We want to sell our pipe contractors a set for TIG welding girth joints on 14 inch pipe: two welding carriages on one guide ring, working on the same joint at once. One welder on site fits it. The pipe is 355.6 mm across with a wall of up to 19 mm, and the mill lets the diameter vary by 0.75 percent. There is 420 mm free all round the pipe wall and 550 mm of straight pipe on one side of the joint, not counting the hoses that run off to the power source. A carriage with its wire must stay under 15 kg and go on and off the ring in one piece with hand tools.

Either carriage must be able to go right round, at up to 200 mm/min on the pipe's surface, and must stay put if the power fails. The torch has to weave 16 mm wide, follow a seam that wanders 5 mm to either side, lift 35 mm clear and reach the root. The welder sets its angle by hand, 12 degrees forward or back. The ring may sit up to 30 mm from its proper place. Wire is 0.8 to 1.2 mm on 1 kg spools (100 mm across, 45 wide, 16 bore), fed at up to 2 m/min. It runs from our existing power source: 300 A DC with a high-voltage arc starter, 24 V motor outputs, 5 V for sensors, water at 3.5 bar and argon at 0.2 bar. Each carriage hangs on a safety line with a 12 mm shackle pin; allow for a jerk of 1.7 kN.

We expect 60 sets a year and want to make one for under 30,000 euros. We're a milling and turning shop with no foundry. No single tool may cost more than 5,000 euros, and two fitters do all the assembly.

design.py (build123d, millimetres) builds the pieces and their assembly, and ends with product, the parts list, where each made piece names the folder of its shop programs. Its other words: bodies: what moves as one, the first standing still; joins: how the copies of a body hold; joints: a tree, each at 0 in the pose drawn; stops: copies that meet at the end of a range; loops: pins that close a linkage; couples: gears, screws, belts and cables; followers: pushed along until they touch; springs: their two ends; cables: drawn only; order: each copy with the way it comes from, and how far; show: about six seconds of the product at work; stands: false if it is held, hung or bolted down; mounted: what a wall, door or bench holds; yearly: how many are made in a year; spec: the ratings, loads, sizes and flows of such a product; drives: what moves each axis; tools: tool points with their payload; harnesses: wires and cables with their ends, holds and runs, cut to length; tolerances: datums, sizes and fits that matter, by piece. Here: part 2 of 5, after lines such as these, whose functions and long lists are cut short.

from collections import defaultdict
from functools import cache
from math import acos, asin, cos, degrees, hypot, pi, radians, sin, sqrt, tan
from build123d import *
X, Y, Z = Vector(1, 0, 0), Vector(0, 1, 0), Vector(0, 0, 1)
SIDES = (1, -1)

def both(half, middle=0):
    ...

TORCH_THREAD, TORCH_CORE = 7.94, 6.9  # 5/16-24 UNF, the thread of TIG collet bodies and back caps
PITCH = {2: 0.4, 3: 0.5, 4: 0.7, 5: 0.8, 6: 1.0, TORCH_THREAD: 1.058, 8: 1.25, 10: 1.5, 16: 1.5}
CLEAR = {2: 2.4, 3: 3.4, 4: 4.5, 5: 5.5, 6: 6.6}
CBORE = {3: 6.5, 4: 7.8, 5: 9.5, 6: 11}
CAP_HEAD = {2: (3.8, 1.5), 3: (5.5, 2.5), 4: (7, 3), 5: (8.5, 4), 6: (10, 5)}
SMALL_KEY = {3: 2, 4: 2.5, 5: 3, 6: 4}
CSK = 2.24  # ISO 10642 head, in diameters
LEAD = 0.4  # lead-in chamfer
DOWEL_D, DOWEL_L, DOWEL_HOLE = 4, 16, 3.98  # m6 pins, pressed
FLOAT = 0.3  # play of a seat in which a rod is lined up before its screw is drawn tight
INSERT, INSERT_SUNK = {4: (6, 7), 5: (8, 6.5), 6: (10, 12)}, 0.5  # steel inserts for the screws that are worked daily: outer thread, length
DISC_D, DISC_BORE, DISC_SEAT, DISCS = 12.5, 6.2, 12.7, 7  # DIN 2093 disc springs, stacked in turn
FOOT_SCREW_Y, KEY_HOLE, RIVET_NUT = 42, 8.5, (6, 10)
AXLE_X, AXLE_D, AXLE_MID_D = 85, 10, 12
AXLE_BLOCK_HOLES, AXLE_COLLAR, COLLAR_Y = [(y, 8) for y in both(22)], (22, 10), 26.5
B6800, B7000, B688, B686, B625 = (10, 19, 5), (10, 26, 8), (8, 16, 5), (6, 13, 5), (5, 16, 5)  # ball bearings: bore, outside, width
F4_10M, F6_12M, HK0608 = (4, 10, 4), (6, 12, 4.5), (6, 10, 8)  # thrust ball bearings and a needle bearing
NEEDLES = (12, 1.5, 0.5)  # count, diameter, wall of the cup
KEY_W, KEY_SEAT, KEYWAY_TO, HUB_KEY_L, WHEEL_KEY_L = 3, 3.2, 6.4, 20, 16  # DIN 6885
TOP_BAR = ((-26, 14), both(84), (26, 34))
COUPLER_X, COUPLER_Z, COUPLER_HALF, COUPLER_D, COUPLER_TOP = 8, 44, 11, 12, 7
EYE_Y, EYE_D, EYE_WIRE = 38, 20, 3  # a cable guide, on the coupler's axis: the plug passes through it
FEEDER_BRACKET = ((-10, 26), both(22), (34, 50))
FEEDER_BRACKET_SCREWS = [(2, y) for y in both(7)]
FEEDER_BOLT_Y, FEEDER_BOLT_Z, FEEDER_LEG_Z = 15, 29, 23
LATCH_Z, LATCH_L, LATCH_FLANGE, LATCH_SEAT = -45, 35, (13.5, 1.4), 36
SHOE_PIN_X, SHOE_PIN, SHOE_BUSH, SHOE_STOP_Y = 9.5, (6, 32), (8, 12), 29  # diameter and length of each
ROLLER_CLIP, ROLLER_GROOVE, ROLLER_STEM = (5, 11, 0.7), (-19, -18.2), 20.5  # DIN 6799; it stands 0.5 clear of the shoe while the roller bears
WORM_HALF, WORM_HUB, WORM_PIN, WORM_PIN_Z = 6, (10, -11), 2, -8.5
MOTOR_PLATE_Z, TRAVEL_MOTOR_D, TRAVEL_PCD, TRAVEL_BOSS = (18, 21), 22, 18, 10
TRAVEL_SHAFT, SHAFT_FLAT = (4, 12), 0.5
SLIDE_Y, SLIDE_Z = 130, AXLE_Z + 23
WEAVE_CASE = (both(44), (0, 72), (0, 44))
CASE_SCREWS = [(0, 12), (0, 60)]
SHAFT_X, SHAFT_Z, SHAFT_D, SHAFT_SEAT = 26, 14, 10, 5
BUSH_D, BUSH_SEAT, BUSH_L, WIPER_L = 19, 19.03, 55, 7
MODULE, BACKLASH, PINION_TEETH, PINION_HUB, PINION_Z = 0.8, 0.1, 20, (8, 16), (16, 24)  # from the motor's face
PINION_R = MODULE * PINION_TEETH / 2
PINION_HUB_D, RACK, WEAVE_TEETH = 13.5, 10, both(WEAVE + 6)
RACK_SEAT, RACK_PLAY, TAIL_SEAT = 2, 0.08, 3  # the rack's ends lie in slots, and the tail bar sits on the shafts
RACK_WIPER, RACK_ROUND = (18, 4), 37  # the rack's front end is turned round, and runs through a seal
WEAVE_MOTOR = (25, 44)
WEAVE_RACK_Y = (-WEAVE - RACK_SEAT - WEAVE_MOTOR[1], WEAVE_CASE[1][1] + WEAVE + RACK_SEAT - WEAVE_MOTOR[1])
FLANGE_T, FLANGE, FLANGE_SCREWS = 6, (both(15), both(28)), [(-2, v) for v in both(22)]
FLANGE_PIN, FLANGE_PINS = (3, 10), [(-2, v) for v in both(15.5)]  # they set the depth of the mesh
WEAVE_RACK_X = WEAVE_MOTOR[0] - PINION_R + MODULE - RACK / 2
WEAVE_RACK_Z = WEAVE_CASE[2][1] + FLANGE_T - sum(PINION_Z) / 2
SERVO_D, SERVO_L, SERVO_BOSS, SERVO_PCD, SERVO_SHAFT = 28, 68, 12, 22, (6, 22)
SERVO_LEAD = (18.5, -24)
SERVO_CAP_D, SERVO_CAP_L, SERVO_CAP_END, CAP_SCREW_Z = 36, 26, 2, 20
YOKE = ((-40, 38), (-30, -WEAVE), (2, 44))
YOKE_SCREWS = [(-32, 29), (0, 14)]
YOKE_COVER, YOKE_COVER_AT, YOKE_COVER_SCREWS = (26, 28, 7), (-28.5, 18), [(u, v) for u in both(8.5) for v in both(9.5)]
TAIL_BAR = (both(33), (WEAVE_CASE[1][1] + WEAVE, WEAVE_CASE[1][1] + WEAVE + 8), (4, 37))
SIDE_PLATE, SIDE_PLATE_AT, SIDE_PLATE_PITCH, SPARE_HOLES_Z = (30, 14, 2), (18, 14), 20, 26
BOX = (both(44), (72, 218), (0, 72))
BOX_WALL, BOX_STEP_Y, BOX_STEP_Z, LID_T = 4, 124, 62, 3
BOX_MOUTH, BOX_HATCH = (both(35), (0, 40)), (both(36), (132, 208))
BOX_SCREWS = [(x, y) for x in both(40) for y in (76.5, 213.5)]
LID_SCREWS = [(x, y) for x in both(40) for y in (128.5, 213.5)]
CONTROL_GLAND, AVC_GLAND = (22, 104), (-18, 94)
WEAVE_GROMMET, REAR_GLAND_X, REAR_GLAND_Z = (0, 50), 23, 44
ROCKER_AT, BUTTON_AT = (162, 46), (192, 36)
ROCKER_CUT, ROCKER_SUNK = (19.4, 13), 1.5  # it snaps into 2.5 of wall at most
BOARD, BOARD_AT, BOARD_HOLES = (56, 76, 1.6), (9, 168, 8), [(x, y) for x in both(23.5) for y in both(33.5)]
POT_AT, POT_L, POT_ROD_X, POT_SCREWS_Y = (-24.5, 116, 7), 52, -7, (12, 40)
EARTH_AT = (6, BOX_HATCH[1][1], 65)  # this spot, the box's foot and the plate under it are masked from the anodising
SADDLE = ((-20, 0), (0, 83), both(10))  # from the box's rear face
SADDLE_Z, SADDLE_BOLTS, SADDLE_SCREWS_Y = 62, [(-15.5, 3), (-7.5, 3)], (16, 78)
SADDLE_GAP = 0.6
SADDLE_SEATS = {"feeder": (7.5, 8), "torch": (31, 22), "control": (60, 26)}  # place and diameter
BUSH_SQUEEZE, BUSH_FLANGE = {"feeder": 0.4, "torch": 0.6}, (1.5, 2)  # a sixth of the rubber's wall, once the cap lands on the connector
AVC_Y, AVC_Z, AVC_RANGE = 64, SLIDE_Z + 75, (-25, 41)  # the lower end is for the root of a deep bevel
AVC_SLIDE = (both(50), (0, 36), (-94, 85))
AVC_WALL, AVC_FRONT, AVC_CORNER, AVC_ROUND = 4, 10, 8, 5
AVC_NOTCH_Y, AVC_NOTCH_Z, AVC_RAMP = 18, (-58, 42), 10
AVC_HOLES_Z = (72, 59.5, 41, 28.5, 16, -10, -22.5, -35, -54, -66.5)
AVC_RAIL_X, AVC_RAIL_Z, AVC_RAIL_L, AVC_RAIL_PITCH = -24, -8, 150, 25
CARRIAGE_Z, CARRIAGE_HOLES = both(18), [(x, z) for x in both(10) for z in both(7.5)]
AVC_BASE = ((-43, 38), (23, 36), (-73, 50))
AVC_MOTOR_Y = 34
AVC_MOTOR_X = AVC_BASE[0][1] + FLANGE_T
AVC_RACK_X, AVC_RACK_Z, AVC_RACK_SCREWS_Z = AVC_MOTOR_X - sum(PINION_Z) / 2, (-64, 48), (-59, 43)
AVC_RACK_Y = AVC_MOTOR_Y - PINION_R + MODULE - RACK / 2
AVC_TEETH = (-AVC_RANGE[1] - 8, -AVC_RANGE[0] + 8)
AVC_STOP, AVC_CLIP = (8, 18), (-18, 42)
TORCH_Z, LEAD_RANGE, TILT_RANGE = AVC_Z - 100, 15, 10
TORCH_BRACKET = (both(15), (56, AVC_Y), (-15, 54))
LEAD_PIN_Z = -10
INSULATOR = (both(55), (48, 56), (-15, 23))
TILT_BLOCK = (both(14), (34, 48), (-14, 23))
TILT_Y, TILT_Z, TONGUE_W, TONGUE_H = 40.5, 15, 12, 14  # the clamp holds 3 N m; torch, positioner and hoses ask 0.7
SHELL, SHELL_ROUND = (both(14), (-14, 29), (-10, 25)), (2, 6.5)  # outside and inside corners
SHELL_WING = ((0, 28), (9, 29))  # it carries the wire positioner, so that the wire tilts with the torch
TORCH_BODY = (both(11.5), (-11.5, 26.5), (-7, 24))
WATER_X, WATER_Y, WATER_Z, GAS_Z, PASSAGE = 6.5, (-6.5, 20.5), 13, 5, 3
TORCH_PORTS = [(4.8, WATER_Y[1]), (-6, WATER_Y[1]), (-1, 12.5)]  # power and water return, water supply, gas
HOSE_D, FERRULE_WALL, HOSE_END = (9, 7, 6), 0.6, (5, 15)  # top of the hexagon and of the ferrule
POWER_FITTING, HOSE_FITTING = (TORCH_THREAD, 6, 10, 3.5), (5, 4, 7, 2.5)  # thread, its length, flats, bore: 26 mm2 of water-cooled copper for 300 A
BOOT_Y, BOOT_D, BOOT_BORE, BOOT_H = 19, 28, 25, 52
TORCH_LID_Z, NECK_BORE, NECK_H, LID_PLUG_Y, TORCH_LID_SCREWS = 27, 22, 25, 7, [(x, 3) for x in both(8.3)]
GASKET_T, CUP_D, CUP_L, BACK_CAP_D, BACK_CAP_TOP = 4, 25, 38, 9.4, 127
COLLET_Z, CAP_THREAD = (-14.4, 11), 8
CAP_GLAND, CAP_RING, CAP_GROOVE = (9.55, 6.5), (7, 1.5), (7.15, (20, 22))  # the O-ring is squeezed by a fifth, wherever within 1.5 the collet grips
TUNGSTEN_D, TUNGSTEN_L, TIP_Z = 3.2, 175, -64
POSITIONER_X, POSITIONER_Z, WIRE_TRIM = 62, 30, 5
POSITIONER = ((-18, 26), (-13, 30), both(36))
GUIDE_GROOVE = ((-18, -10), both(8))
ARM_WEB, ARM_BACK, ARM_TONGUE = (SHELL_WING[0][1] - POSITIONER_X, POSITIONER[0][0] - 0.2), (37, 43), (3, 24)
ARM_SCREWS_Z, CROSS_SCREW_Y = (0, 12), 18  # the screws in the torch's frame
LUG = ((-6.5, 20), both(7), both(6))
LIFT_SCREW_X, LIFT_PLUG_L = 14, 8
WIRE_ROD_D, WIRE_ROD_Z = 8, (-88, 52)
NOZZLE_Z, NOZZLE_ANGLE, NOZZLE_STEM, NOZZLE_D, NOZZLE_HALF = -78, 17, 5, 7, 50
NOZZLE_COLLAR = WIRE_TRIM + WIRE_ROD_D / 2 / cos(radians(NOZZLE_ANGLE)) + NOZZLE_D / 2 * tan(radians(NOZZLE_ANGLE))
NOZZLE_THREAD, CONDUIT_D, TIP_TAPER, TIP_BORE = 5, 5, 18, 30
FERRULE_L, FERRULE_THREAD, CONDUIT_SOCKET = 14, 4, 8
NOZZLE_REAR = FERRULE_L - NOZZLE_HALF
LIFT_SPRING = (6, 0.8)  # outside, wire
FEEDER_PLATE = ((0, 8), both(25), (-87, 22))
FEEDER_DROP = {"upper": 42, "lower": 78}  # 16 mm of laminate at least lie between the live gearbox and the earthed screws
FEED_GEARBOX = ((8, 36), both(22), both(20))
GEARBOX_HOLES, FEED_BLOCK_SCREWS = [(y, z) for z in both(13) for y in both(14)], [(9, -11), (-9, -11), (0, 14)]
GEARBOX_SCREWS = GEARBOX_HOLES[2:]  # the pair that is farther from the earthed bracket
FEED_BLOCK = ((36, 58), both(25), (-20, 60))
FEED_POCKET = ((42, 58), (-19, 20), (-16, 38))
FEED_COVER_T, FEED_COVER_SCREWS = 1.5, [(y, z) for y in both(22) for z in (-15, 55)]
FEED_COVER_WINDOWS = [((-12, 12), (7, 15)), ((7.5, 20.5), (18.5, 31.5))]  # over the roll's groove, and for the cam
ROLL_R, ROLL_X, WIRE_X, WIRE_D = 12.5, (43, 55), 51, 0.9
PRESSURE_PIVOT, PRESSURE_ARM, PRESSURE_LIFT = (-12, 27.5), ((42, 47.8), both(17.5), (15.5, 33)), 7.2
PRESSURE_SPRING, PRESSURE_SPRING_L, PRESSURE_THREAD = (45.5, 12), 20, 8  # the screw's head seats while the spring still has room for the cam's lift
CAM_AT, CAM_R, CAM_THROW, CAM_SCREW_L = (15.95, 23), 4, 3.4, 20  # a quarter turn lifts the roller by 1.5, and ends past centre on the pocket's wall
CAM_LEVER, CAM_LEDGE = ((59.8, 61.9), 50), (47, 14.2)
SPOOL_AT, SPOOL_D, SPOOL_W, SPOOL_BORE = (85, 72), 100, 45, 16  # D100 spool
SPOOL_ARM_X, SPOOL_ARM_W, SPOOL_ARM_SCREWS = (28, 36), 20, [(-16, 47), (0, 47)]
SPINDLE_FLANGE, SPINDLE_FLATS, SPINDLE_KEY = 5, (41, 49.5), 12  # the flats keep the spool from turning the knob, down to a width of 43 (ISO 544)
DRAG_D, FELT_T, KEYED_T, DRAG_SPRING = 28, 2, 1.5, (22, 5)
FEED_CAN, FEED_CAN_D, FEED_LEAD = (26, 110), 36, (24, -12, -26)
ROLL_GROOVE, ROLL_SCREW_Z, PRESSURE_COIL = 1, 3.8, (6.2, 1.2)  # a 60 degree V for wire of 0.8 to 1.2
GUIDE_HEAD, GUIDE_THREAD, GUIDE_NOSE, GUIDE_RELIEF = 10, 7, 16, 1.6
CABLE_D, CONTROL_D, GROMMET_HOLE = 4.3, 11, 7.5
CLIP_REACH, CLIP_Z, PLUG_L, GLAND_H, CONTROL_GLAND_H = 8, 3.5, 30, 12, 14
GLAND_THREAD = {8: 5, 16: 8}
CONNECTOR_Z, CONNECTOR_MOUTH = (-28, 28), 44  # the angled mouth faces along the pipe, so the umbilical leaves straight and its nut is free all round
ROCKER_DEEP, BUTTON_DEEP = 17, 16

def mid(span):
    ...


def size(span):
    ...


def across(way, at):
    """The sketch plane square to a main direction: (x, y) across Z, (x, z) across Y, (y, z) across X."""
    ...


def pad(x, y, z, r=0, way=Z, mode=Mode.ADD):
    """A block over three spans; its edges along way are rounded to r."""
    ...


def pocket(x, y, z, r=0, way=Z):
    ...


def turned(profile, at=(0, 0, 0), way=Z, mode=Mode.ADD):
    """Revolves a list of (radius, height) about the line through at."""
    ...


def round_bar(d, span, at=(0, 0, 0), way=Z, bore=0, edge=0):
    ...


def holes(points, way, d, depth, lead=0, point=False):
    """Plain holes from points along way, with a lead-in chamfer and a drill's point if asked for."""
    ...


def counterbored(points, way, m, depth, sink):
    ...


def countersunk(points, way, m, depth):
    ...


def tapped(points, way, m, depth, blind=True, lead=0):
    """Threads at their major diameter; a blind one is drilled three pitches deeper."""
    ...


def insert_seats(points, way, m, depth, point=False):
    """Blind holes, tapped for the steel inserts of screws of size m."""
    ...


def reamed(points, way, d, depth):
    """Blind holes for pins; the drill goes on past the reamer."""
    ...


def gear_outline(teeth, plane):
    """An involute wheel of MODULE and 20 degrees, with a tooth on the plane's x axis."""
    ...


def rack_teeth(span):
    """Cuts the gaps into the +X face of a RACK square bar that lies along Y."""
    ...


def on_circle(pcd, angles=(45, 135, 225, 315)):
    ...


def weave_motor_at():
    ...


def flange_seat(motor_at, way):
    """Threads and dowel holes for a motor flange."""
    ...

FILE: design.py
def yoke_cover_screws():
    """The front pair goes into the arc gap base, the rear pair into the yoke."""
    return [Vector(YOKE[0][1], YOKE_COVER_AT[0] + u, YOKE_COVER_AT[1] + v) for u, v in YOKE_COVER_SCREWS]


def side_plate_screws():
    return [(WEAVE_CASE[0][1], y, SIDE_PLATE_AT[1]) for y in both(SIDE_PLATE_PITCH / 2, SIDE_PLATE_AT[0])]


def spare_holes():
    """A second row of threads over the side plate, shut by screws."""
    return [(WEAVE_CASE[0][1], SIDE_PLATE_AT[0] + y, SPARE_HOLES_Z) for y in (0, *both(SIDE_PLATE_PITCH / 2))]


def make_weave_case():
    x, y, z = WEAVE_CASE
    with BuildPart() as p:
        pad(x, y, z)
        holes([(u, 0, SHAFT_Z) for u in both(SHAFT_X)], Y, BUSH_SEAT, WIPER_L + BUSH_L, LEAD)
        holes([(u, 0, SHAFT_Z) for u in both(SHAFT_X)], Y, SHAFT_D + 2, size(y))
        holes([(WEAVE_RACK_X, 0, WEAVE_RACK_Z)], Y, 1.5 * RACK, size(y))
        holes([(WEAVE_RACK_X, 0, WEAVE_RACK_Z)], Y, *RACK_WIPER, LEAD)
        holes([(*WEAVE_MOTOR, z[1])], -Z, 2 * PINION_R + 4, PINION_Z[1] - FLANGE_T + 1)
        flange_seat(weave_motor_at(), -Z)
        tapped([(u, v, 0) for u, v in CASE_SCREWS], Z, 5, 10)
        tapped(side_plate_screws(), -X, 3, 5)
        tapped(spare_holes(), -X, 3, 7)
    return p.part


def make_side_plate():
    length, height, t = SIDE_PLATE
    with BuildPart() as p:
        pad(both(length / 2), both(height / 2), (0, t), 2)
        holes([(x, 0, 0) for x in (0, *both(SIDE_PLATE_PITCH / 2))], Z, CLEAR[3], t)
    return p.part


def ram_seats(face, way, depth, z):
    """Seats for the shafts, of which the one beside the rack locates, and the slot that locates the rack."""
    for x, play in zip(both(SHAFT_X), (FLOAT, 0.03)):
        holes([(x, face, SHAFT_Z)], way, SHAFT_D + play, depth, LEAD)
    pocket(both((RACK + RACK_PLAY) / 2, WEAVE_RACK_X), both(RACK_SEAT, face), z)


def make_weave_yoke():
    x, y, z = YOKE
    with BuildPart() as p:
        pad(x, y, z, 3, Y)
        ram_seats(y[1], -Y, SHAFT_SEAT, z)
        counterbored([(u, y[0], SHAFT_Z) for u in both(SHAFT_X)], Y, 5, size(y), 5.5)
        counterbored([(WEAVE_RACK_X, y[0], WEAVE_RACK_Z)], Y, 4, size(y), 6)
        tapped([(u, y[0], w) for u, w in YOKE_SCREWS], Y, 5, size(y), blind=False)
        tapped(yoke_cover_screws()[2:], -X, 3, 5)
    return p.part


def make_yoke_cover():
    length, height, t = YOKE_COVER
    with BuildPart() as p:
        pad(both(length / 2), both(height / 2), (0, t), 1.5)
        counterbored([(u, v, t) for u, v in YOKE_COVER_SCREWS], -Z, 3, t, 3)
        holes([(0, 0, t)], -Z, 4, t, LEAD)
    return p.part


def make_tail_bar():
    x, y, z = TAIL_BAR
    with BuildPart() as p:
        pad(x, (0, size(y)), z, 3, Y)
        ram_seats(0, Y, TAIL_SEAT, z)
        holes([(u, 0, SHAFT_Z) for u in both(SHAFT_X)], Y, CLEAR[5], size(y))
        holes([(WEAVE_RACK_X, 0, WEAVE_RACK_Z)], Y, CLEAR[4], size(y))
    return p.part


def make_weave_rack_blank():
    y = WEAVE_RACK_Y
    with BuildPart() as p:
        pad(both(RACK / 2), y, both(RACK / 2))
        tapped([(0, y[0], 0)], Y, 4, 11)
        tapped([(0, y[1], 0)], -Y, 4, 11)
    return p.part


def rack_spigot():
    """(radius, place) along the rack's round end."""
    r, start = RACK / 2 - 0.03, WEAVE_RACK_Y[0]
    return [(r - LEAD, start), (r, start + 2 * LEAD), (r, start + RACK_ROUND)]


def make_weave_rack():
    blank = make_weave_rack_blank()
    with BuildPart() as p:
        add(blank)
        turned([*rack_spigot(), (RACK, WEAVE_RACK_Y[0] + RACK_ROUND), (RACK, WEAVE_RACK_Y[0])], way=Y, mode=Mode.SUBTRACT)
        rack_teeth(WEAVE_TEETH)
    return p.part


def make_pinion():
    with BuildPart() as p:
        extrude(gear_outline(PINION_TEETH, Plane.XY.offset(PINION_Z[0])), size(PINION_Z), dir=Z)
        round_bar(PINION_HUB_D, PINION_HUB)
        holes([(0, 0, PINION_HUB[0])], Z, SERVO_SHAFT[0] + 0.02, PINION_Z[1], LEAD)
        tapped([(PINION_R, 0, mid(PINION_HUB))], -X, 4, PINION_R, blind=False)
    return p.part


def make_motor_flange():
    with BuildPart() as p:
        pad(*FLANGE, (0, FLANGE_T), 4)
        holes([(0, 0, 0)], Z, SERVO_BOSS + 0.03, FLANGE_T, LEAD)
        countersunk([(u, v, FLANGE_T) for u, v in on_circle(SERVO_PCD)], -Z, 3, FLANGE_T)
        countersunk([(u, v, 0) for u, v in FLANGE_SCREWS], Z, 4, FLANGE_T)
        holes([(u, v, FLANGE_T) for u, v in FLANGE_PINS], -Z, FLANGE_PIN[0] - 0.02, FLANGE_T, LEAD)
    return p.part


def make_encoder_cap():
    with BuildPart() as p:
        round_bar(SERVO_CAP_D, (0, SERVO_CAP_L), edge=1)
        holes([(0, 0, SERVO_CAP_L)], -Z, SERVO_D + 0.1, SERVO_CAP_L - SERVO_CAP_END, LEAD)
        tapped([(SERVO_CAP_D / 2, 0, CAP_SCREW_Z)], -X, 3, SERVO_CAP_D / 2, blind=False)
    return p.part


def make_junction_box():
    x, y, z = BOX
    with BuildPart() as p:
        pad(x, y, z, 3)
        pocket(x, (y[0], BOX_STEP_Y), (BOX_STEP_Z, z[1]))
        pocket(both(x[1] - BOX_WALL), (y[0] + BOX_WALL, y[1] - BOX_WALL), (0, BOX_STEP_Z - BOX_WALL), 10)
        pocket(*BOX_HATCH, z, 6.5)
        pocket(BOX_MOUTH[0], (y[0], y[0] + 20), BOX_MOUTH[1])
        tapped([(u, v, 0) for u, v in BOX_SCREWS], Z, 3, 7)
        tapped([(u, v, z[1]) for u, v in LID_SCREWS], -Z, 3, 6)
        tapped([(*CONTROL_GLAND, BOX_STEP_Z)], -Z, 16, BOX_WALL, blind=False)
        tapped([(*AVC_GLAND, BOX_STEP_Z)], -Z, 8, BOX_WALL, blind=False)
        tapped([(u, y[1], REAR_GLAND_Z) for u in both(REAR_GLAND_X)], -Y, 8, BOX_WALL, blind=False)
        holes([(WEAVE_GROMMET[0], y[0], WEAVE_GROMMET[1])], Y, GROMMET_HOLE, BOX_WALL)
        holes([(u, y[1], SADDLE_Z + w) for u, w in SADDLE_BOLTS], -Y, CLEAR[4], y[1] - BOX_HATCH[1][1])
        tapped([EARTH_AT], Y, 4, y[1] - EARTH_AT[1], blind=False)
        (v, w), (long, wide) = ROCKER_AT, ROCKER_CUT
        pocket((x[0], x[0] + ROCKER_SUNK), both(12, v), both(9, w), 3.2, X)
        pocket((x[0], x[0] + BOX_WALL), both(long / 2, v), both(wide / 2, w))
        holes([(x[0], a, b) for a in both(long / 2 - 1.1, v) for b in both(wide / 2 - 1.1, w)], X, 3.2, BOX_WALL)  # the corners run out under the rim
        holes([(x[0], *BUTTON_AT)], X, 7.2, BOX_WALL)
    return p.part


def make_box_lid():
    with BuildPart() as p:
        pad(BOX[0], (0, BOX[1][1] - BOX_STEP_Y), (0, LID_T), 3)
        holes([(u, v - BOX_STEP_Y, 0) for u, v in LID_SCREWS], Z, CLEAR[3], LID_T)
    return p.part


def make_junction_board():
    with BuildPart() as p:
        pad(both(BOARD[0] / 2), both(BOARD[1] / 2), (0, BOARD[2]))
        holes([(x, y, 0) for x, y in BOARD_HOLES], Z, 3.2, BOARD[2])
    return p.part


def cable_seats():
    for y, d in SADDLE_SEATS.values():
        holes([(0, y, SADDLE[2][0])], Z, d, size(SADDLE[2]))


def make_cable_saddle():
    with BuildPart() as p:
        pad(*SADDLE)
        cable_seats()
        tapped([(u, 0, w) for u, w in SADDLE_BOLTS], Y, 4, 7)
        tapped([(0, y, 0) for y in SADDLE_SCREWS_Y], -X, 4, 9)
    return p.part


def make_saddle_cap():
    x, y, z = SADDLE
    with BuildPart() as p:
        pad((SADDLE_GAP, -x[0]), (1, y[1]), z)
        cable_seats()
        counterbored([(-x[0], v, 0) for v in SADDLE_SCREWS_Y], -X, 4, size(x), 8)
    return p.part


# ---------------------------------------------------------------- arc gap unit
def avc_rail_holes():
    count = AVC_RAIL_L // AVC_RAIL_PITCH
    return [(k - (count - 1) / 2) * AVC_RAIL_PITCH for k in range(count)]


def make_arc_gap_slide():
    x, y, z = AVC_SLIDE
    (low, high), (stop_x, stop_z) = AVC_NOTCH_Z, AVC_STOP
    with BuildPart() as p:
        pad(x, y, z, AVC_CORNER, Y)
        fillet(p.faces().sort_by(Axis.Y)[0].edges(), AVC_ROUND)
        pocket(both(x[1] - AVC_WALL), (AVC_FRONT, y[1]), (z[0] - 10, z[1] - AVC_WALL), 4.5, Y)
        pad(both(RACK / 2, AVC_RACK_X), (AVC_FRONT, AVC_RACK_Y - RACK / 2), AVC_RACK_Z)
        with BuildSketch(across(X, x[1])):
            Polygon((y[1], low - AVC_RAMP), (y[1], high + AVC_RAMP), (AVC_NOTCH_Y, high), (AVC_NOTCH_Y, low), align=None)
            fillet(vertices().group_by(Axis.X)[0], 6.5)
        extrude(amount=AVC_WALL, dir=-X, mode=Mode.SUBTRACT)
        with BuildSketch(across(Y, AVC_FRONT)), Locations((stop_x, stop_z - mid(AVC_RANGE))):
            SlotOverall(size(AVC_RANGE) + 6, 8.6, rotation=90)
        extrude(amount=5, dir=-Y, mode=Mode.SUBTRACT)
        tapped([(0, 0, w) for w in AVC_HOLES_Z], Y, 5, AVC_FRONT, blind=False, lead=LEAD)
        tapped([(AVC_RAIL_X, AVC_FRONT, AVC_RAIL_Z + w) for w in avc_rail_holes()], -Y, 3, 6)
        tapped([(AVC_RACK_X, AVC_RACK_Y - RACK / 2, w) for w in AVC_RACK_SCREWS_Z], -Y, 3, 6)
    return p.part


def carriage_screws():
    return [(AVC_RAIL_X + u, AVC_BASE[1][1], z + w) for z in CARRIAGE_Z for u, w in CARRIAGE_HOLES]


def avc_motor_at():
    return Plane((AVC_MOTOR_X, AVC_MOTOR_Y, 0), x_dir=Y, z_dir=-X).location


def make_arc_gap_base():
    x, y, z = AVC_BASE
    with BuildPart() as p:
        pad(x, y, z, 3, Y)
        pocket(both(RACK / 2 + 1.5, AVC_RACK_X), (y[0], AVC_RACK_Y + RACK / 2 + 0.7), z)
        pocket((AVC_RACK_X - 9, x[1] + 10), y, both(PINION_R + 4), 4.5, Y)
        counterbored(carriage_screws(), -Y, 3, size(y), 6)
        counterbored([(u, y[0], w + SLIDE_Z - AVC_Z) for u, w in YOKE_SCREWS], Y, 5, size(y), 6)
        tapped([(AVC_STOP[0], y[1], AVC_STOP[1])], -Y, 6, size(y), blind=False)
        holes([(AVC_STOP[0], y[1], AVC_STOP[1])], -Y, CBORE[6], 5)
        tapped([(AVC_CLIP[0] - CLIP_REACH, y[1], AVC_CLIP[1])], -Y, 3, 7)
        flange_seat(avc_motor_at(), -X)
        tapped([at + (0, SLIDE_Y - AVC_Y, SLIDE_Z - AVC_Z) for at in yoke_cover_screws()[:2]], -X, 3, 5)
    return p.part


def make_arc_gap_rack_blank():
    with BuildPart() as p:
        pad(both(RACK / 2), AVC_RACK_Z, both(RACK / 2))
        counterbored([(RACK / 2, y, 0) for y in AVC_RACK_SCREWS_Z], -X, 3, RACK, 5)
    return p.part


def make_arc_gap_rack():
    blank = make_arc_gap_rack_blank()
    with BuildPart() as p:
        add(blank)
        rack_teeth(AVC_TEETH)
    return p.part


# ---------------------------------------------------------------- torch
def bracket_screws():
    return [(0, TORCH_BRACKET[1][0], z + AVC_Z - TORCH_Z) for z in AVC_HOLES_Z[-2:]]


def make_torch_bracket():
    x, y, z = TORCH_BRACKET
    with BuildPart() as p:
        pad(x, y, z, 2, Y)
        countersunk(bracket_screws(), Y, 5, size(y))
        holes([(0, y[0], 0)], Y, 5.1, size(y))
        with BuildSketch(across(Y, y[0])):
            with BuildLine(mode=Mode.PRIVATE):
                swing = LEAD_RANGE - degrees(0.1 / -LEAD_PIN_Z)
                arc = CenterArc((0, 0), -LEAD_PIN_Z, 270 - swing, 2 * swing)
            SlotArc(arc, DOWEL_D + 0.2)
        extrude(amount=5, dir=Y, mode=Mode.SUBTRACT)
    return p.part


def arm_screws(x):
    return [Vector(x, mid(SHELL_WING[1]), z) for z in ARM_SCREWS_Z]


def make_torch_insulator():
    x, y, z = INSULATOR
    with BuildPart() as p:
        pad(x, y, z, 3, Y)
        holes([(0, y[1], 0)], -Y, 5.1, size(y))
        holes([(0, y[1], LEAD_PIN_Z)], -Y, DOWEL_D + 0.1, size(y))
    return p.part


def make_tilt_block():
    """Laminate: the pivot screw and the stop pin end blind in it, so that no metal of the frame comes near the torch."""
    x, y, z = TILT_BLOCK
    with BuildPart() as p:
        pad(x, y, z)
        pocket((-TONGUE_W / 2, TONGUE_W / 2 + 0.2), y, (TILT_Z - TONGUE_H / 2 - 2.5, z[1]))
        insert_seats([(0, y[1], 0)], -Y, 5, 11)
        reamed([(0, y[1], LEAD_PIN_Z)], -Y, DOWEL_HOLE, 8)
        holes([(x[1], TILT_Y, TILT_Z)], -X, CBORE[4], x[1])  # the screw's head passes, and presses the tongue on the far cheek
        tapped([(x[0], TILT_Y, TILT_Z)], X, INSERT[4][0], x[1], blind=False)
    return p.part


def make_left_tilt_block():
    right = make_tilt_block()
    with BuildPart() as p:
        mirror(right, Plane.YZ)
    return p.part


def make_torch_shell():
    x, y, z = TORCH_BODY
    # the tongue's corners meet the insulator at the ends of the tilt
    tongue_end = TILT_Y + (INSULATOR[1][0] - TILT_Y - TONGUE_H / 2 * sin(radians(TILT_RANGE))) / cos(radians(TILT_RANGE))
    with BuildPart() as p:
        with BuildSketch(across(Z, SHELL[2][0])) as outline:
            for u, v in (SHELL[:2], SHELL_WING):
                with Locations((mid(u), mid(v))):
                    Rectangle(size(u), size(v))
            nook, *corners = outline.vertices().sort_by_distance((SHELL[0][1], SHELL_WING[1][0]))
            fillet(nook, SHELL_ROUND[1])
            fillet([outline.vertices().sort_by_distance(corner)[0] for corner in corners], SHELL_ROUND[0])
        extrude(outline.sketch, size(SHELL[2]))
        pad(both(TONGUE_W / 2), (SHELL[1][1], tongue_end), both(TONGUE_H / 2, TILT_Z))
        pocket(both(x[1] + 0.1), (y[0] - 0.1, y[1] + 0.1), (z[0], SHELL[2][1]), 4.3)
        holes([(0, 0, z[0])], -Z, 11.5, z[0] - SHELL[2][0])
        holes([(TONGUE_W / 2, TILT_Y, TILT_Z)], -X, 4.1, TONGUE_W)
        tapped(arm_screws(SHELL_WING[0][1]), -X, 4, 10.5)
    return p.part


def make_left_torch_shell():
    right = make_torch_shell()
    with BuildPart() as p:
        mirror(right, Plane.YZ)
    return p.part


def torch_passages():
    """Mouth, direction and depth of the cross drillings: water out, back and across in front of the collet, then gas."""
    x, y, _ = TORCH_BODY
    return [*[((u, y[0], WATER_Z), Y, WATER_Y[1] - y[0] + 1.5) for u in both(WATER_X)], ((x[1], WATER_Y[0], WATER_Z - 0.5), -X, x[1] + WATER_X + 2), ((TORCH_PORTS[2][0], y[1], GAS_Z), -Y, y[1] - 2)]


def make_torch_body():
    x, y, z = TORCH_BODY
    with BuildPart() as p:
        pad(x, y, z, 4.2)
        holes([(0, 0, z[1])], -Z, TORCH_CORE, size(z))
        holes([(0, 0, z[1])], -Z, *CAP_GLAND, 0.6)
        tapped([(0, 0, z[1])], -Z, TORCH_THREAD, CAP_GLAND[1] + CAP_THREAD + 0.5, blind=False)
        tapped([(0, 0, z[0])], Z, TORCH_THREAD, 9, blind=False)
        for port, (m, length, _, _), core, level in zip(TORCH_PORTS, (POWER_FITTING, HOSE_FITTING, HOSE_FITTING), (TORCH_CORE, 5 - PITCH[5], 5 - PITCH[5]), (WATER_Z, WATER_Z, GAS_Z)):
            tapped([(*port, z[1])], -Z, m, length + 1.5, blind=False)
            holes([(*port, z[1])], -Z, core, z[1] - level + 2, point=True)
        for mouth, way, depth in torch_passages():
            holes([mouth], way, PASSAGE, depth, point=True)
        tapped([(*at, z[1]) for at in TORCH_LID_SCREWS], -Z, 3, 6)
    return p.part


def make_torch_lid():
    """Shuts the live body in, and carries the boot; its neck slides over the hoses and their ferrules"""
    x, y, (_, floor) = TORCH_BODY
    deck = (SHELL[2][1], TORCH_LID_Z)
    with BuildPart() as p:
        pad(x, (y[0], LID_PLUG_Y), (floor, deck[0]), 4.2)
        pad(x, (0, LID_PLUG_Y), (floor, deck[0]))
        pad(SHELL[0], (SHELL[1][0], BOOT_Y + BOOT_D / 2), deck, SHELL_ROUND[0])
        round_bar(BOOT_BORE, (deck[1], deck[1] + NECK_H), (0, BOOT_Y, 0))
        with BuildSketch(across(Z, deck[0])) as window, Locations((0, BOOT_Y)):
            Circle(NECK_BORE / 2)
            with Locations((0, y[1] + 0.5 - BOOT_Y - NECK_BORE)):
                Rectangle(2 * NECK_BORE, 2 * NECK_BORE, mode=Mode.INTERSECT)
            fillet(window.vertices().group_by(Axis.Y)[-1], 4.2)
        extrude(window.sketch, size(deck) + NECK_H, mode=Mode.SUBTRACT)
        holes([(0, 0, floor)], Z, BACK_CAP_D + 1, deck[1] - floor)
        holes([(*at, floor) for at in TORCH_LID_SCREWS], Z, 3.2, deck[1] - floor)
    return p.part

# ---------------------------------------------------------------- wire positioner
def make_positioner_arm():
    x, z = GUIDE_GROOVE
    with BuildPart() as p:
        pad(ARM_WEB, (ARM_TONGUE[0], ARM_BACK[1]), POSITIONER[2])
        pad((ARM_WEB[0], POSITIONER[0][1]), ARM_BACK, POSITIONER[2])
        pad((ARM_WEB[0], x[1]), ARM_TONGUE, both(z[1] - 0.05))
        tapped([(x[1], CROSS_SCREW_Y, 0)], -X, 6, 12)
        countersunk([at - Z * POSITIONER_Z for at in arm_screws(ARM_WEB[1])], -X, 4, size(ARM_WEB))
    return p.part


def make_left_positioner_arm():
    right = make_positioner_arm()
    with BuildPart() as p:
        mirror(right, Plane.YZ)
    return p.part


def make_right_positioner_block():
    x, y, z = POSITIONER
    window = both(LUG[2][1] + WIRE_TRIM)
    with BuildPart() as p:
        pad(x, y, z, 1.5, X)
        pocket(GUIDE_GROOVE[0], (ARM_TONGUE[0] - WIRE_TRIM - 4, y[1] + 10), GUIDE_GROOVE[1], 3.2, X)
        pocket((LUG[0][0] - 1, x[1]), both(LUG[1][1] + 0.05), window, 4.2, X)
        with BuildSketch(across(X, x[0])), Locations((CROSS_SCREW_Y, 0)):
            SlotOverall(2 * WIRE_TRIM + 6, 6.4)
        extrude(amount=size(x), dir=X, mode=Mode.SUBTRACT)
        holes([(0, 0, z[1])], -Z, WIRE_ROD_D + 0.03, size(z), LEAD)
        tapped([(LIFT_SCREW_X, 0, z[1])], -Z, 4, z[1], blind=False)
        holes([(LIFT_SCREW_X, 0, z[1])], -Z, CLEAR[4], 15)
        holes([(LIFT_SCREW_X, 0, z[0])], Z, 8 - PITCH[8], z[1])
        tapped([(LIFT_SCREW_X, 0, z[0])], Z, 8, LIFT_PLUG_L + 2 * PITCH[8], blind=False)
    return p.part


def make_left_positioner_block():
    right = make_right_positioner_block()
    with BuildPart() as p:
        mirror(right, Plane.YZ)
    return p.part


def make_lift_lug():
    x, y, z = LUG
    with BuildPart() as p:
        pad(x, y, z, 4.2, X)
        holes([(0, 0, z[1])], -Z, WIRE_ROD_D + 0.03, size(z))
        tapped([(x[1], 0, 0)], -X, 4, x[1], blind=False)
        holes([(x[1], 0, 0)], -X, CLEAR[4], 8)
    return p.part


def nozzle_way():
    """From the rod toward the arc."""
    return Vector(-cos(radians(NOZZLE_ANGLE)), 0, -sin(radians(NOZZLE_ANGLE)))


def make_nozzle_rod():
    with BuildPart() as p:
        round_bar(WIRE_ROD_D, WIRE_ROD_Z, edge=LEAD)
        holes([Z * NOZZLE_Z - nozzle_way() * WIRE_ROD_D], nozzle_way(), NOZZLE_STEM + 0.03, 2 * WIRE_ROD_D)
        tapped([(0, 0, WIRE_ROD_Z[0])], Z, 4, NOZZLE_Z - WIRE_ROD_Z[0], blind=False)
    return p.part


def make_wire_nozzle():
    rear = [(0, 0, NOZZLE_REAR)]
    with BuildPart() as p:
        round_bar(NOZZLE_D, (NOZZLE_REAR, -NOZZLE_COLLAR))
        round_bar(NOZZLE_STEM, (-NOZZLE_COLLAR, NOZZLE_COLLAR + NOZZLE_THREAD))
        tapped(rear, Z, 5, FERRULE_THREAD + 1)
        holes(rear, Z, 2.5, 2 * NOZZLE_HALF)
    return p.part


def make_nozzle_tip():
    start = [(0, 0, NOZZLE_COLLAR)]
    with BuildPart() as p:
        turned([(0, NOZZLE_COLLAR), (NOZZLE_D / 2, NOZZLE_COLLAR), (NOZZLE_D / 2, NOZZLE_HALF - TIP_TAPER), (1.6, NOZZLE_HALF), (0, NOZZLE_HALF)])
        tapped(start, Z, 5, NOZZLE_THREAD + 1)
        holes(start, Z, 2.5, TIP_BORE, point=True)
        holes(start, Z, 1.5, NOZZLE_HALF)
    return p.part


def make_lift_spring():
    with BuildPart() as p:
        round_bar(LIFT_SPRING[0], (0, LUG[2][0] - POSITIONER[2][0] - LIFT_PLUG_L), bore=LIFT_SPRING[0] - 2 * LIFT_SPRING[1])
    return p.part


# ---------------------------------------------------------------- wire feeder
def make_feeder_bracket():
    x, y, z = FEEDER_BRACKET
    leg = (TOP_BAR[0][1], x[1])
    with BuildPart() as p:
        pad(x, y, (FEEDER_LEG_Z, z[1]), 2)
        pocket((x[0], leg[0]), y, (FEEDER_LEG_Z, z[0]))
        counterbored([(u, v, z[1]) for u, v in FEEDER_BRACKET_SCREWS], -Z, 5, size(z), 7)
        tapped([(x[1], v, FEEDER_BOLT_Z) for v in both(FEEDER_BOLT_Y)], -X, 5, size(leg), blind=False)
    return p.part


def make_feeder_insulator():
    x, y, z = FEEDER_PLATE
    with BuildPart() as p:
        pad(x, y, z, 3, X)
        countersunk([(0, v, w) for v, w in GEARBOX_SCREWS], X, 4, x[1])
        countersunk([(x[1], v, -w) for v in both(FEEDER_BOLT_Y) for w in FEEDER_DROP.values()], -X, 5, x[1])
    return p.part


def make_feeder_block():
    x, y, z = FEED_BLOCK
    (floor, _), across_pocket, up_pocket = FEED_POCKET
    with BuildPart() as p:
        pad(x, y, z, 4, X)
        pocket((CAM_LEDGE[0], x[1]), across_pocket, up_pocket, 3.2, X)
        pocket((floor, x[1]), (across_pocket[0], CAM_LEDGE[1]), up_pocket, 3.2, X)
        pocket((floor, x[1]), across_pocket, (CAM_AT[1] - CAM_R - 0.05, up_pocket[1]), 3.2, X)  # the idle cam lies on the ledge that is left
        holes([(floor, 0, 0)], -X, 12.03, floor - x[0])
        countersunk([(floor, v, w) for v, w in FEED_BLOCK_SCREWS], -X, 3, floor - x[0])
        tapped([(floor, *PRESSURE_PIVOT)], -X, 5, floor - x[0], blind=False)
        tapped([(floor, *CAM_AT)], -X, 4, floor - x[0], blind=False)
        tapped([(x[1], v, w) for v, w in FEED_COVER_SCREWS], -X, 3, 6)
        tapped([(x[0], v, w) for v, w in SPOOL_ARM_SCREWS], X, 5, 13.5)
        holes([(*PRESSURE_SPRING, z[1])], -Z, 8 - PITCH[8], z[1] - up_pocket[1])
        tapped([(*PRESSURE_SPRING, z[1])], -Z, 8, PRESSURE_THREAD, blind=False)
        for face, wall, way in zip(y, across_pocket, (Y, -Y)):
            tapped([(WIRE_X, face, ROLL_R)], way, 6, abs(face - wall), blind=False)
    return p.part


def make_feeder_cover():
    """Keeps fingers and grit from the rolls."""
    with BuildPart() as p:
        pad(*FEED_BLOCK[1:], (0, FEED_COVER_T), 4)
        for window in FEED_COVER_WINDOWS:
            pocket(*window, (0, FEED_COVER_T), 3)
        holes([(u, v, 0) for u, v in FEED_COVER_SCREWS], Z, 3.2, FEED_COVER_T)
    return p.part


def make_release_cam():
    (y, z), (blade, tip) = CAM_AT, CAM_LEVER
    with BuildPart() as p:
        with BuildSketch(across(X, blade[1])), Locations((y - CAM_THROW / 2, z)):
            SlotCenterToCenter(CAM_THROW, 2 * CAM_R)
        extrude(amount=CAM_SCREW_L - 0.15, dir=-X)
        pad(blade, (y - CAM_THROW - CAM_R, y + CAM_R), (z - CAM_R, tip), CAM_R, X)
        holes([(blade[1], y, z)], -X, 5.03, CAM_SCREW_L, LEAD)
    return p.part


def make_feed_roll():
    groove, mouth = WIRE_X - ROLL_X[0], ROLL_GROOVE * tan(radians(30))
    with BuildPart() as p:
        round_bar(2 * ROLL_R, (0, size(ROLL_X)), edge=LEAD)
        turned([(ROLL_R, groove - mouth), (ROLL_R - ROLL_GROOVE, groove), (ROLL_R, groove + mouth)], mode=Mode.SUBTRACT)
        holes([(0, 0, 0)], Z, 6.02, size(ROLL_X), LEAD)
        tapped([(ROLL_R, 0, ROLL_SCREW_Z)], -X, 4, ROLL_R, blind=False)
    return p.part


def pressure_roller_at():
    return (0, ROLL_R + B625[1] / 2)


def make_pressure_arm():
    x, y, z = PRESSURE_ARM
    with BuildPart() as p:
        pad(x, y, z, 2, X)
        pocket(x, (CAM_AT[0] - CAM_THROW - CAM_R - 1, y[1] + 10), (z[0] - 10, CAM_AT[1] + CAM_R + 0.05), 3.2, X)
        round_bar(8, (x[1], WIRE_X - B625[2] / 2), (0, *pressure_roller_at()), X)
        holes([(x[1], *PRESSURE_PIVOT)], -X, 6.03, size(x), LEAD)
        tapped([(x[0], *pressure_roller_at())], X, 5, WIRE_X - x[0], blind=False)
    return p.part


def make_pressure_spring():
    with BuildPart() as p:
        round_bar(PRESSURE_COIL[0], (0, PRESSURE_SPRING_L), bore=PRESSURE_COIL[0] - 2 * PRESSURE_COIL[1])
    return p.part


def make_wire_guide():
    """Inlet and outlet of the feeder; the outlet's thread takes the conduit's ferrule."""
    with BuildPart() as p:
        round_bar(10, (0, GUIDE_HEAD), edge=LEAD)
        round_bar(6, (-GUIDE_THREAD, 0))
        round_bar(4, (-GUIDE_NOSE, 0))
        turned([(3, 0), (2.3, 0), (2.3, -GUIDE_RELIEF), (3, -GUIDE_RELIEF)], mode=Mode.SUBTRACT)
        tapped([(0, 0, GUIDE_HEAD)], -Z, 5, FERRULE_THREAD + 1)
        holes([(0, 0, GUIDE_HEAD)], -Z, 1.8, GUIDE_HEAD + GUIDE_NOSE)
    return p.part


def make_spool_arm():
    first, second = SPOOL_ARM_SCREWS
    with BuildPart() as p:
        with BuildSketch(across(X, SPOOL_ARM_X[0])):
            SlotCenterPoint((mid((first[0], SPOOL_AT[0])), mid((first[1], SPOOL_AT[1]))), SPOOL_AT, SPOOL_ARM_W)
        extrude(amount=size(SPOOL_ARM_X), dir=X)
        holes([(SPOOL_ARM_X[0], *at) for at in (first, second, SPOOL_AT)], X, CLEAR[5], size(SPOOL_ARM_X))
    return p.part


def make_spool_spindle():
    start, end = (SPINDLE_FLANGE + z for z in SPINDLE_FLATS)
    with BuildPart() as p:
        round_bar(DRAG_D, (0, SPINDLE_FLANGE), edge=LEAD)
        round_bar(SPOOL_BORE - 0.2, (0, end), edge=LEAD)
        for side in SIDES:
            pocket(both(SPOOL_BORE), both(SPINDLE_KEY / 2, side * SPINDLE_KEY), (start, end))
        tapped([(0, 0, 0)], Z, 5, 13.5)
        tapped([(0, 0, end)], -Z, 6, 17)
    return p.part


def make_keyed_washer():
    with BuildPart() as p:
        round_bar(DRAG_D, (0, KEYED_T))
        with BuildSketch():
            Circle(SPOOL_BORE / 2 + 0.05)
            Rectangle(DRAG_D, SPINDLE_KEY + 0.3, mode=Mode.INTERSECT)
        extrude(amount=KEYED_T, mode=Mode.SUBTRACT)
    return p.part


# ---------------------------------------------------------------- standard parts
def hex_socket(key, top, depth):
    with BuildSketch(Plane.XY.offset(top)) as socket:
        RegularPolygon(key / 2, 6, major_radius=False)
    extrude(socket.sketch, -depth, mode=Mode.SUBTRACT)


def hexagon(flats, span):
    with BuildSketch(Plane.XY.offset(span[0])) as outline:
        RegularPolygon(flats / 2, 6, major_radius=False)
    extrude(outline.sketch, size(span))


def knurl(d, span):
    with BuildSketch(across(Z, span[0])) as flutes, PolarLocations(d / 2, round(d) + 6):
        Rectangle(0.8, 0.8, rotation=45)
    extrude(flutes.sketch, size(span), mode=Mode.SUBTRACT)


def make_screw(standard, m, length):
    with BuildPart() as p:
        round_bar(m, (-length, 0))
        if standard == "ISO4762":
            round_bar(CAP_HEAD[m][0], (0, m))
            hex_socket(CAP_HEAD[m][1], m, 0.55 * m)
        elif standard == "ISO7380":
            turned([(0, 0), (0.95 * m, 0), (0.95 * m, 0.1 * m), (0.75 * m, 0.38 * m), (0.42 * m, 0.55 * m), (0, 0.55 * m)])
            hex_socket(SMALL_KEY[m], 0.55 * m, 0.35 * m)
        elif standard == "ISO10642":
            turned([(0, 0), (CSK * m / 2, 0), (m / 2, (1 - CSK) * m / 2), (0, (1 - CSK) * m / 2)])
            hex_socket(SMALL_KEY[m], 0, 0.44 * m)
        else:
            hex_socket(m / 2, 0, 0.45 * m)
    return p.part


def make_thumb_screw(m, length, head_d, head_h):
    with BuildPart() as p:
        round_bar(m, (-length, 0))
        round_bar(head_d, (0, head_h), edge=0.7)
        knurl(head_d, (0, head_h))
    return p.part


def make_shoulder_screw(m, length, thread):
    """ISO 7379: the shoulder is one size over the thread."""
    with BuildPart() as p:
        round_bar(m + 5, (0, m - 0.5))
        round_bar(m + 0.97, (-length, 0))
        round_bar(m, (-length - thread, 0))
        hex_socket(SMALL_KEY[m], m - 0.5, m / 2)
    return p.part


def make_latch_screw():
    screw = make_screw("ISO4762", 6, LATCH_L)
    with BuildPart() as p:
        add(screw)
        round_bar(LATCH_FLANGE[0], (0, LATCH_FLANGE[1]))
    return p.part


def make_shoe_pin():
    d, length = SHOE_PIN
    with BuildPart() as p:
        round_bar(d, (-length, 0), edge=LEAD)
        tapped([(0, 0, 0)], -Z, 4, 7)
    return p.part


def make_screw_eye():
    with BuildPart() as p:
        with Locations((0, 0, EYE_D / 2)):
            Torus((EYE_D - EYE_WIRE) / 2, EYE_WIRE / 2, rotation=(90, 0, 0))
        round_bar(7, (0, 2))
        round_bar(4, (-size(TOP_BAR[2]) + 1, 0))
    return p.part


def make_disc_stack(thickness, height):
    """The lowest disc stands on its outer edge."""
    step = height / DISCS
    with BuildPart() as p:
        for k in range(DISCS):
            (foot, foot_land), (top, top_land) = [(DISC_D / 2, DISC_D / 2 - 0.3), (DISC_BORE / 2, DISC_BORE / 2 + 0.3)][::(-1) ** k]
            low, high = k * step, (k + 1) * step
            turned([(foot, low), (foot_land, low), (top, high - thickness), (top, high), (top_land, high), (foot, low + thickness)])
    return p.part


def make_e_clip():
    groove, d, t = ROLLER_CLIP
    with BuildPart() as p:
        round_bar(d, (0, t), bore=groove)
        pocket((0, d), both(0.41 * groove), (0, t))
    return p.part


def make_needle_ring(cup):
    """The drawn cup of a needle bearing, or its caged needles."""
    (bore, d, width), (count, needle, wall) = HK0608, NEEDLES
    middle, room = (bore + needle) / 2, width - 2 * wall
    with BuildPart() as p:
        if cup:
            Cylinder(d / 2, width)
            fillet(p.edges().filter_by(GeomType.CIRCLE), 0.8 * wall)
            Cylinder(d / 2 - wall, room, mode=Mode.SUBTRACT)
            Cylinder(bore / 2 + 0.2 * needle, width, mode=Mode.SUBTRACT)
        else:
            Cylinder(middle + 0.25 * needle, room - 0.2)
            Cylinder(middle - 0.2 * needle, room, mode=Mode.SUBTRACT)
            with PolarLocations(middle, count):
                Cylinder(needle / 2 - 0.01, room - 0.4 * needle - 0.6)
    return Pos(0, 0, width / 2) * p.part


def make_spring_pin():
    length = WORM_HUB[0]
    with BuildPart() as p, Locations((0, 0, -length / 2)):
        Cylinder(WORM_PIN / 2, length)
        chamfer(p.edges().filter_by(GeomType.CIRCLE), 0.45, 0.2)
        Cylinder(WORM_PIN / 2 - 0.4, length, mode=Mode.SUBTRACT)
        with Locations((0, -WORM_PIN / 2)):
            Box(0.24, WORM_PIN, length, mode=Mode.SUBTRACT)
    return p.part


def make_ferrule():
    with BuildPart() as p:
        round_bar(5, (-FERRULE_THREAD, 0))
        hexagon(7, (0, 3))
        round_bar(6, (3, 5))
        round_bar(8, (5, FERRULE_L), edge=0.7)
        knurl(8, (5, 10))
        holes([(0, 0, FERRULE_L)], -Z, CONDUIT_D, CONDUIT_SOCKET)
        holes([(0, 0, FERRULE_L)], -Z, 2, FERRULE_L + FERRULE_THREAD)
    return p.part


def make_sleeve(bore, d, length, edge=0):
    """Washers, bushes, seals, dowels and plugs."""
    with BuildPart() as p:
        round_bar(d, (0, length), bore=bore, edge=edge)
    return p.part


def make_set_collar():
    d, width = AXLE_COLLAR
    with BuildPart() as p:
        round_bar(d, both(width / 2), way=Y, bore=AXLE_MID_D + 0.04, edge=LEAD)
        tapped([(d / 2, 0, 0)], -X, 4, d / 2, blind=False)
    return p.part


def make_rivet_nut():
    d, length = RIVET_NUT
    with BuildPart() as p:
        round_bar(d, (-length, 0), bore=4)
    return p.part


def make_bearing_ring(bearing, outer):
    bore, d, width = bearing
    race = bore + 0.32 * (d - bore)
    with BuildPart() as p:
        if outer:
            round_bar(d, (0, width), bore=d - race + bore)
            round_bar(d, (0.3, width - 0.3), bore=race + 0.06)
        else:
            round_bar(race, (0, width), bore=bore)
    return p.part


def make_thrust_washer(bearing, turning):
    """The housing washer of a thrust bearing, or its shaft washer with the caged balls."""
    bore, d, height = bearing
    with BuildPart() as p:
        if turning:
            round_bar(d - 0.2, (0.3 * height, height), bore=bore)
        else:
            round_bar(d, (0, 0.3 * height), bore=bore + 0.2)
    return p.part


def make_key(length):
    with BuildPart() as p:
        with BuildSketch():
            SlotOverall(length, KEY_W, rotation=90)
        extrude(amount=KEY_W)
    return p.part


def make_motor_shaft(d, length, inside=6):
    """The output shaft of a gear motor, with its flat toward +X."""
    with BuildPart() as p:
        round_bar(d, (-inside, length))
        pocket((d / 2 - SHAFT_FLAT, d), both(d), (4, length))
    return p.part


def make_travel_motor(length, folded):
    with BuildPart() as p:
        with BuildSketch(), Locations((-folded / 2, 0)):
            SlotCenterToCenter(folded, TRAVEL_MOTOR_D) if folded else Circle(TRAVEL_MOTOR_D / 2)
        extrude(amount=-length)
        round_bar(TRAVEL_BOSS, (0, 1.5))
        holes([(0, 0, 1.5)], -Z, TRAVEL_SHAFT[0] + 0.04, 7.5)
        holes([(0, y, 0) for y in both(TRAVEL_PCD / 2)], -Z, 2, 4)
    return p.part


def make_slide_motor():
    out, along = SERVO_LEAD
    with BuildPart() as p:
        round_bar(SERVO_D, (-SERVO_L, 0))
        round_bar(SERVO_BOSS, (0, 2))
        turned([(SERVO_D / 2, -28), (SERVO_D / 2 - 0.5, -28.5), (SERVO_D / 2, -29)], mode=Mode.SUBTRACT)
        pad((SERVO_D / 2 - 1, out + 3.5), both(4), (along - 12, along), 2)
        holes([(0, 0, 2)], -Z, SERVO_SHAFT[0] + 0.04, 8)
        holes([(u, v, 0) for u, v in on_circle(SERVO_PCD)], -Z, 3, 5)
    return p.part


def make_feed_motor():
    x, y, z = FEED_GEARBOX
    with BuildPart() as p:
        pad(x, y, z, 4, X)
        round_bar(26, (0, FEED_CAN[0]), (mid(x), 0, 0), Y)
        round_bar(FEED_CAN_D, FEED_CAN, (mid(x), 0, 0), Y, edge=1.5)
        round_bar(12, (x[1], x[1] + 3), way=X)
        round_bar(10, (FEED_LEAD[2], z[0]), (*FEED_LEAD[:2], 0))
        holes([(x[1] + 3, 0, 0)], -X, 6.04, 9)
        holes([(x[0], v, w) for v, w in GEARBOX_HOLES], X, 4, 9)
        holes([(x[1], v, w) for v, w in FEED_BLOCK_SCREWS], -X, 3, 6)
    return p.part


def make_profile_rail():
    """Miniature 12, along Z, its seat on y = 0."""
    with BuildPart() as p:
        pad(both(6), (0, 8), both(AVC_RAIL_L / 2))
        for side in SIDES:
            pocket(both(1, 6 * side), (4, 6), both(AVC_RAIL_L / 2))
        holes([(0, 8, z) for z in avc_rail_holes()], -Y, 3.5, 8)
        holes([(0, 8, z) for z in avc_rail_holes()], -Y, 6, 4.5)
    return p.part


def make_carriage():
    with BuildPart() as p:
        pad(both(13.5), (3, 13), both(17.35))
        pocket(both(6.03), (0, 8.03), both(18))
        for side in SIDES:
            pad(both(0.97, 6 * side), (4.03, 5.97), both(17.35))
        holes([(x, 13, z) for x, z in CARRIAGE_HOLES], -Y, 3, 3.5)
    return p.part


def make_potentiometer():
    with BuildPart() as p:
        pad(both(5), (0, POT_L), (-POT_AT[2], -POT_AT[2] + 3))
        pad((-11, -3.5), (0, POT_L), both(POT_AT[2]))
        holes([(POT_ROD_X, 0, 0)], Y, 3.05, POT_L - 2)
        holes([(0, y, -POT_AT[2]) for y in POT_SCREWS_Y], Z, CLEAR[3], 3)
    return p.part


def make_gland(m, flats, height, bore):
    with BuildPart() as p:
        round_bar(m, (-GLAND_THREAD[m], 0))
        hexagon(flats, (0, 3))
        round_bar(flats - 1, (3, height), edge=1)
        holes([(0, 0, height)], -Z, bore, height + GLAND_THREAD[m])
    return p.part


def make_blanking_plug():
    with BuildPart() as p:
        round_bar(8, (-GLAND_THREAD[8], 0))
        hexagon(11, (0, 3))
    return p.part


def make_grommet():
    with BuildPart() as p:
        round_bar(GROMMET_HOLE, (0, BOX_WALL), bore=CABLE_D)
        for z in (-1.5, BOX_WALL):
            round_bar(GROMMET_HOLE + 2, (z, z + 1.5), bore=CABLE_D)
    return p.part


def make_clamp_bush(seat, bore):
    """Slit, so that it opens round the lead; the slit is drawn shut"""
    d, (rim, t), z = SADDLE_SEATS[seat][1], BUSH_FLANGE, SADDLE[2]
    with BuildPart() as p:
        round_bar(d + 2 * BUSH_SQUEEZE[seat], z, bore=bore)
        for span in ((z[0] - t, z[0]), (z[1], z[1] + t)):
            round_bar(d + 2 * rim, span, bore=bore)
    return p.part


def make_p_clip():
    """The cable lies along Y; the screw is at the origin."""
    with BuildPart() as p:
        pad((-CLIP_REACH, 4), both(4), (0, 2))
        round_bar(2 * CLIP_Z, both(4), (-CLIP_REACH, 0, CLIP_Z), Y)
        holes([(-CLIP_REACH, -4, CLIP_Z)], Y, CABLE_D, 8)
        holes([(0, 0, 0)], Z, CLEAR[3], 2)
    return p.part


def make_coupler():
    with BuildPart() as p:
        round_bar(COUPLER_D, both(COUPLER_HALF), way=Y)
        pad(both(COUPLER_D / 2), both(4), (TOP_BAR[2][1] - COUPLER_Z, COUPLER_TOP))
        holes([(0, 0, -COUPLER_D)], Z, CLEAR[3], 2 * COUPLER_D)
        for side in SIDES:
            holes([(0, side * COUPLER_HALF, 0)], -side * Y, 8, 6)
    return p.part


def make_coupler_plug():
    with BuildPart() as p:
        round_bar(8, (-5, 0))
        turned([(0, 0), (5.5, 0), (5.5, 7), (4.5, 8), (4.5, 20), (3, PLUG_L), (0, PLUG_L)])
    return p.part


def make_control_connector():
    d, (elbow, rear) = SADDLE_SEATS["control"][1], CONNECTOR_Z
    with BuildPart() as p:
        turned([(0, rear), (8, rear), (8, 18), (d / 2, 13), (d / 2, elbow), (0, elbow)])
        pad(both(d / 2 + 1), both(d / 2 + 1), both(d / 2 + 1, elbow), 4, X)
        round_bar(d, (0, CONNECTOR_MOUTH), (0, 0, elbow), Y)
        round_bar(27, (CONNECTOR_MOUTH - 14, CONNECTOR_MOUTH), (0, 0, elbow), Y, edge=0.5)
        holes([(0, CONNECTOR_MOUTH, elbow)], -Y, 23.5, 12)
        pad(both(12), both(3), (rear - 7, rear), 1)  # the ears of the cable clamp, and their screws
        for x in both(9.5):
            round_bar(4, both(5), (x, 0, rear - 3.5), Y, edge=0.5)
    return p.part


def make_standoff():
    with BuildPart() as p:
        hexagon(5.5, (0, BOARD_AT[2]))
        round_bar(3, (-6, 0))
        holes([(0, 0, BOARD_AT[2])], -Z, 3, 6)
    return p.part


def make_rocker_switch():
    with BuildPart() as p:
        pad(both(9.5), both(6.35), (-11, 0))
        pad(both(10.5), both(7.5), (0, 2))
        pad(both(8.3), both(5), (2, 4))
        pad(both(3.9), both(2.4), (-ROCKER_DEEP, -11))
    return p.part


def make_purge_button():
    with BuildPart() as p:
        round_bar(9.5, (-BUTTON_DEEP, -BOX_WALL))
        round_bar(7, (-BOX_WALL, 4))
        round_bar(5, (4, 9))
    return p.part


def make_button_nut():
    with BuildPart() as p:
        hexagon(11, (0, 3))
        holes([(0, 0, 0)], Z, 7, 3)
    return p.part


def make_hose_end(m, length, flats, bore, hose):
    with BuildPart() as p:
        round_bar(m, (-length, 0))
        hexagon(flats, (0, HOSE_END[0]))
        round_bar(hose + 2 * FERRULE_WALL, HOSE_END, edge=0.3)
        holes([(0, 0, -length)], Z, bore, HOSE_END[1] + length)
    return p.part


def make_torch_boot():
    with BuildPart() as p:
        round_bar(BOOT_D, (0, BOOT_H), bore=BOOT_BORE - 0.3)
    return p.part


def make_collet_body():
    top, seat = TORCH_BODY[2][0], SHELL[2][0] - GASKET_T
    with BuildPart() as p:
        round_bar(TORCH_THREAD, (top, top + 8))
        round_bar(11, (seat - 1, top))
        round_bar(18, (seat - 11, seat - 1))
        round_bar(14, (seat - 18, seat - 1))
        holes([(0, 0, top + 8)], -Z, 5.6, top + 8 - COLLET_Z[0])
        holes([(0, 0, top)], -Z, TUNGSTEN_D + 0.1, 40)
        holes([(x, y, seat - 18) for x, y in on_circle(5.4)], Z, 1.5, 28)
    return p.part


def make_collet():
    """13N24; its two slit jaws close on the tungsten."""
    with BuildPart() as p:
        round_bar(4.7, (0, size(COLLET_Z)), bore=TUNGSTEN_D + 0.1)
        round_bar(4.7, (0, 8), bore=TUNGSTEN_D - 0.08)
        pocket(both(0.25), both(3), (0, 18))
    return p.part


def make_gas_cup():
    r = CUP_D / 2
    with BuildPart() as p:
        turned([(9, 0), (r, 0), (r, 10 - CUP_L), (7, 5 - CUP_L), (7, -CUP_L), (5, -CUP_L), (5, 6 - CUP_L), (9, 11 - CUP_L)])
    return p.part


def make_back_cap():
    root, (low, high) = CAP_GROOVE
    with BuildPart() as p:
        round_bar(TORCH_THREAD, (COLLET_Z[1], COLLET_Z[1] + CAP_THREAD))
        round_bar(BACK_CAP_D, (COLLET_Z[1] + CAP_THREAD, BACK_CAP_TOP), edge=0.3)
        turned([(root / 2, low), (BACK_CAP_D, low), (BACK_CAP_D, high), (root / 2, high)], mode=Mode.SUBTRACT)
        holes([(0, 0, COLLET_Z[1])], Z, TUNGSTEN_D + 0.3, BACK_CAP_TOP - COLLET_Z[1] - 4)
    return p.part


def make_cap_ring():
    with BuildPart() as p:
        Torus(sum(CAP_RING) / 2, CAP_RING[1] / 2)
    return p.part


def make_tungsten():
    with BuildPart() as p:
        turned([(0, 0), (0.3, 0), (TUNGSTEN_D / 2, 6), (TUNGSTEN_D / 2, TUNGSTEN_L), (0, TUNGSTEN_L)])
    return p.part


def make_spool():
    with BuildPart() as p:
        round_bar(40, (0, SPOOL_W), bore=SPOOL_BORE)
        for z in (0, SPOOL_W - 3):
            round_bar(SPOOL_D, (z, z + 3), bore=SPOOL_BORE, edge=0.8)
    return p.part


# ---------------------------------------------------------------- list of pieces
ALU, STAINLESS, LAMINATE = "aluminium 6061-T6", "stainless steel 303", "phenolic laminate"  # the laminate is glass cloth
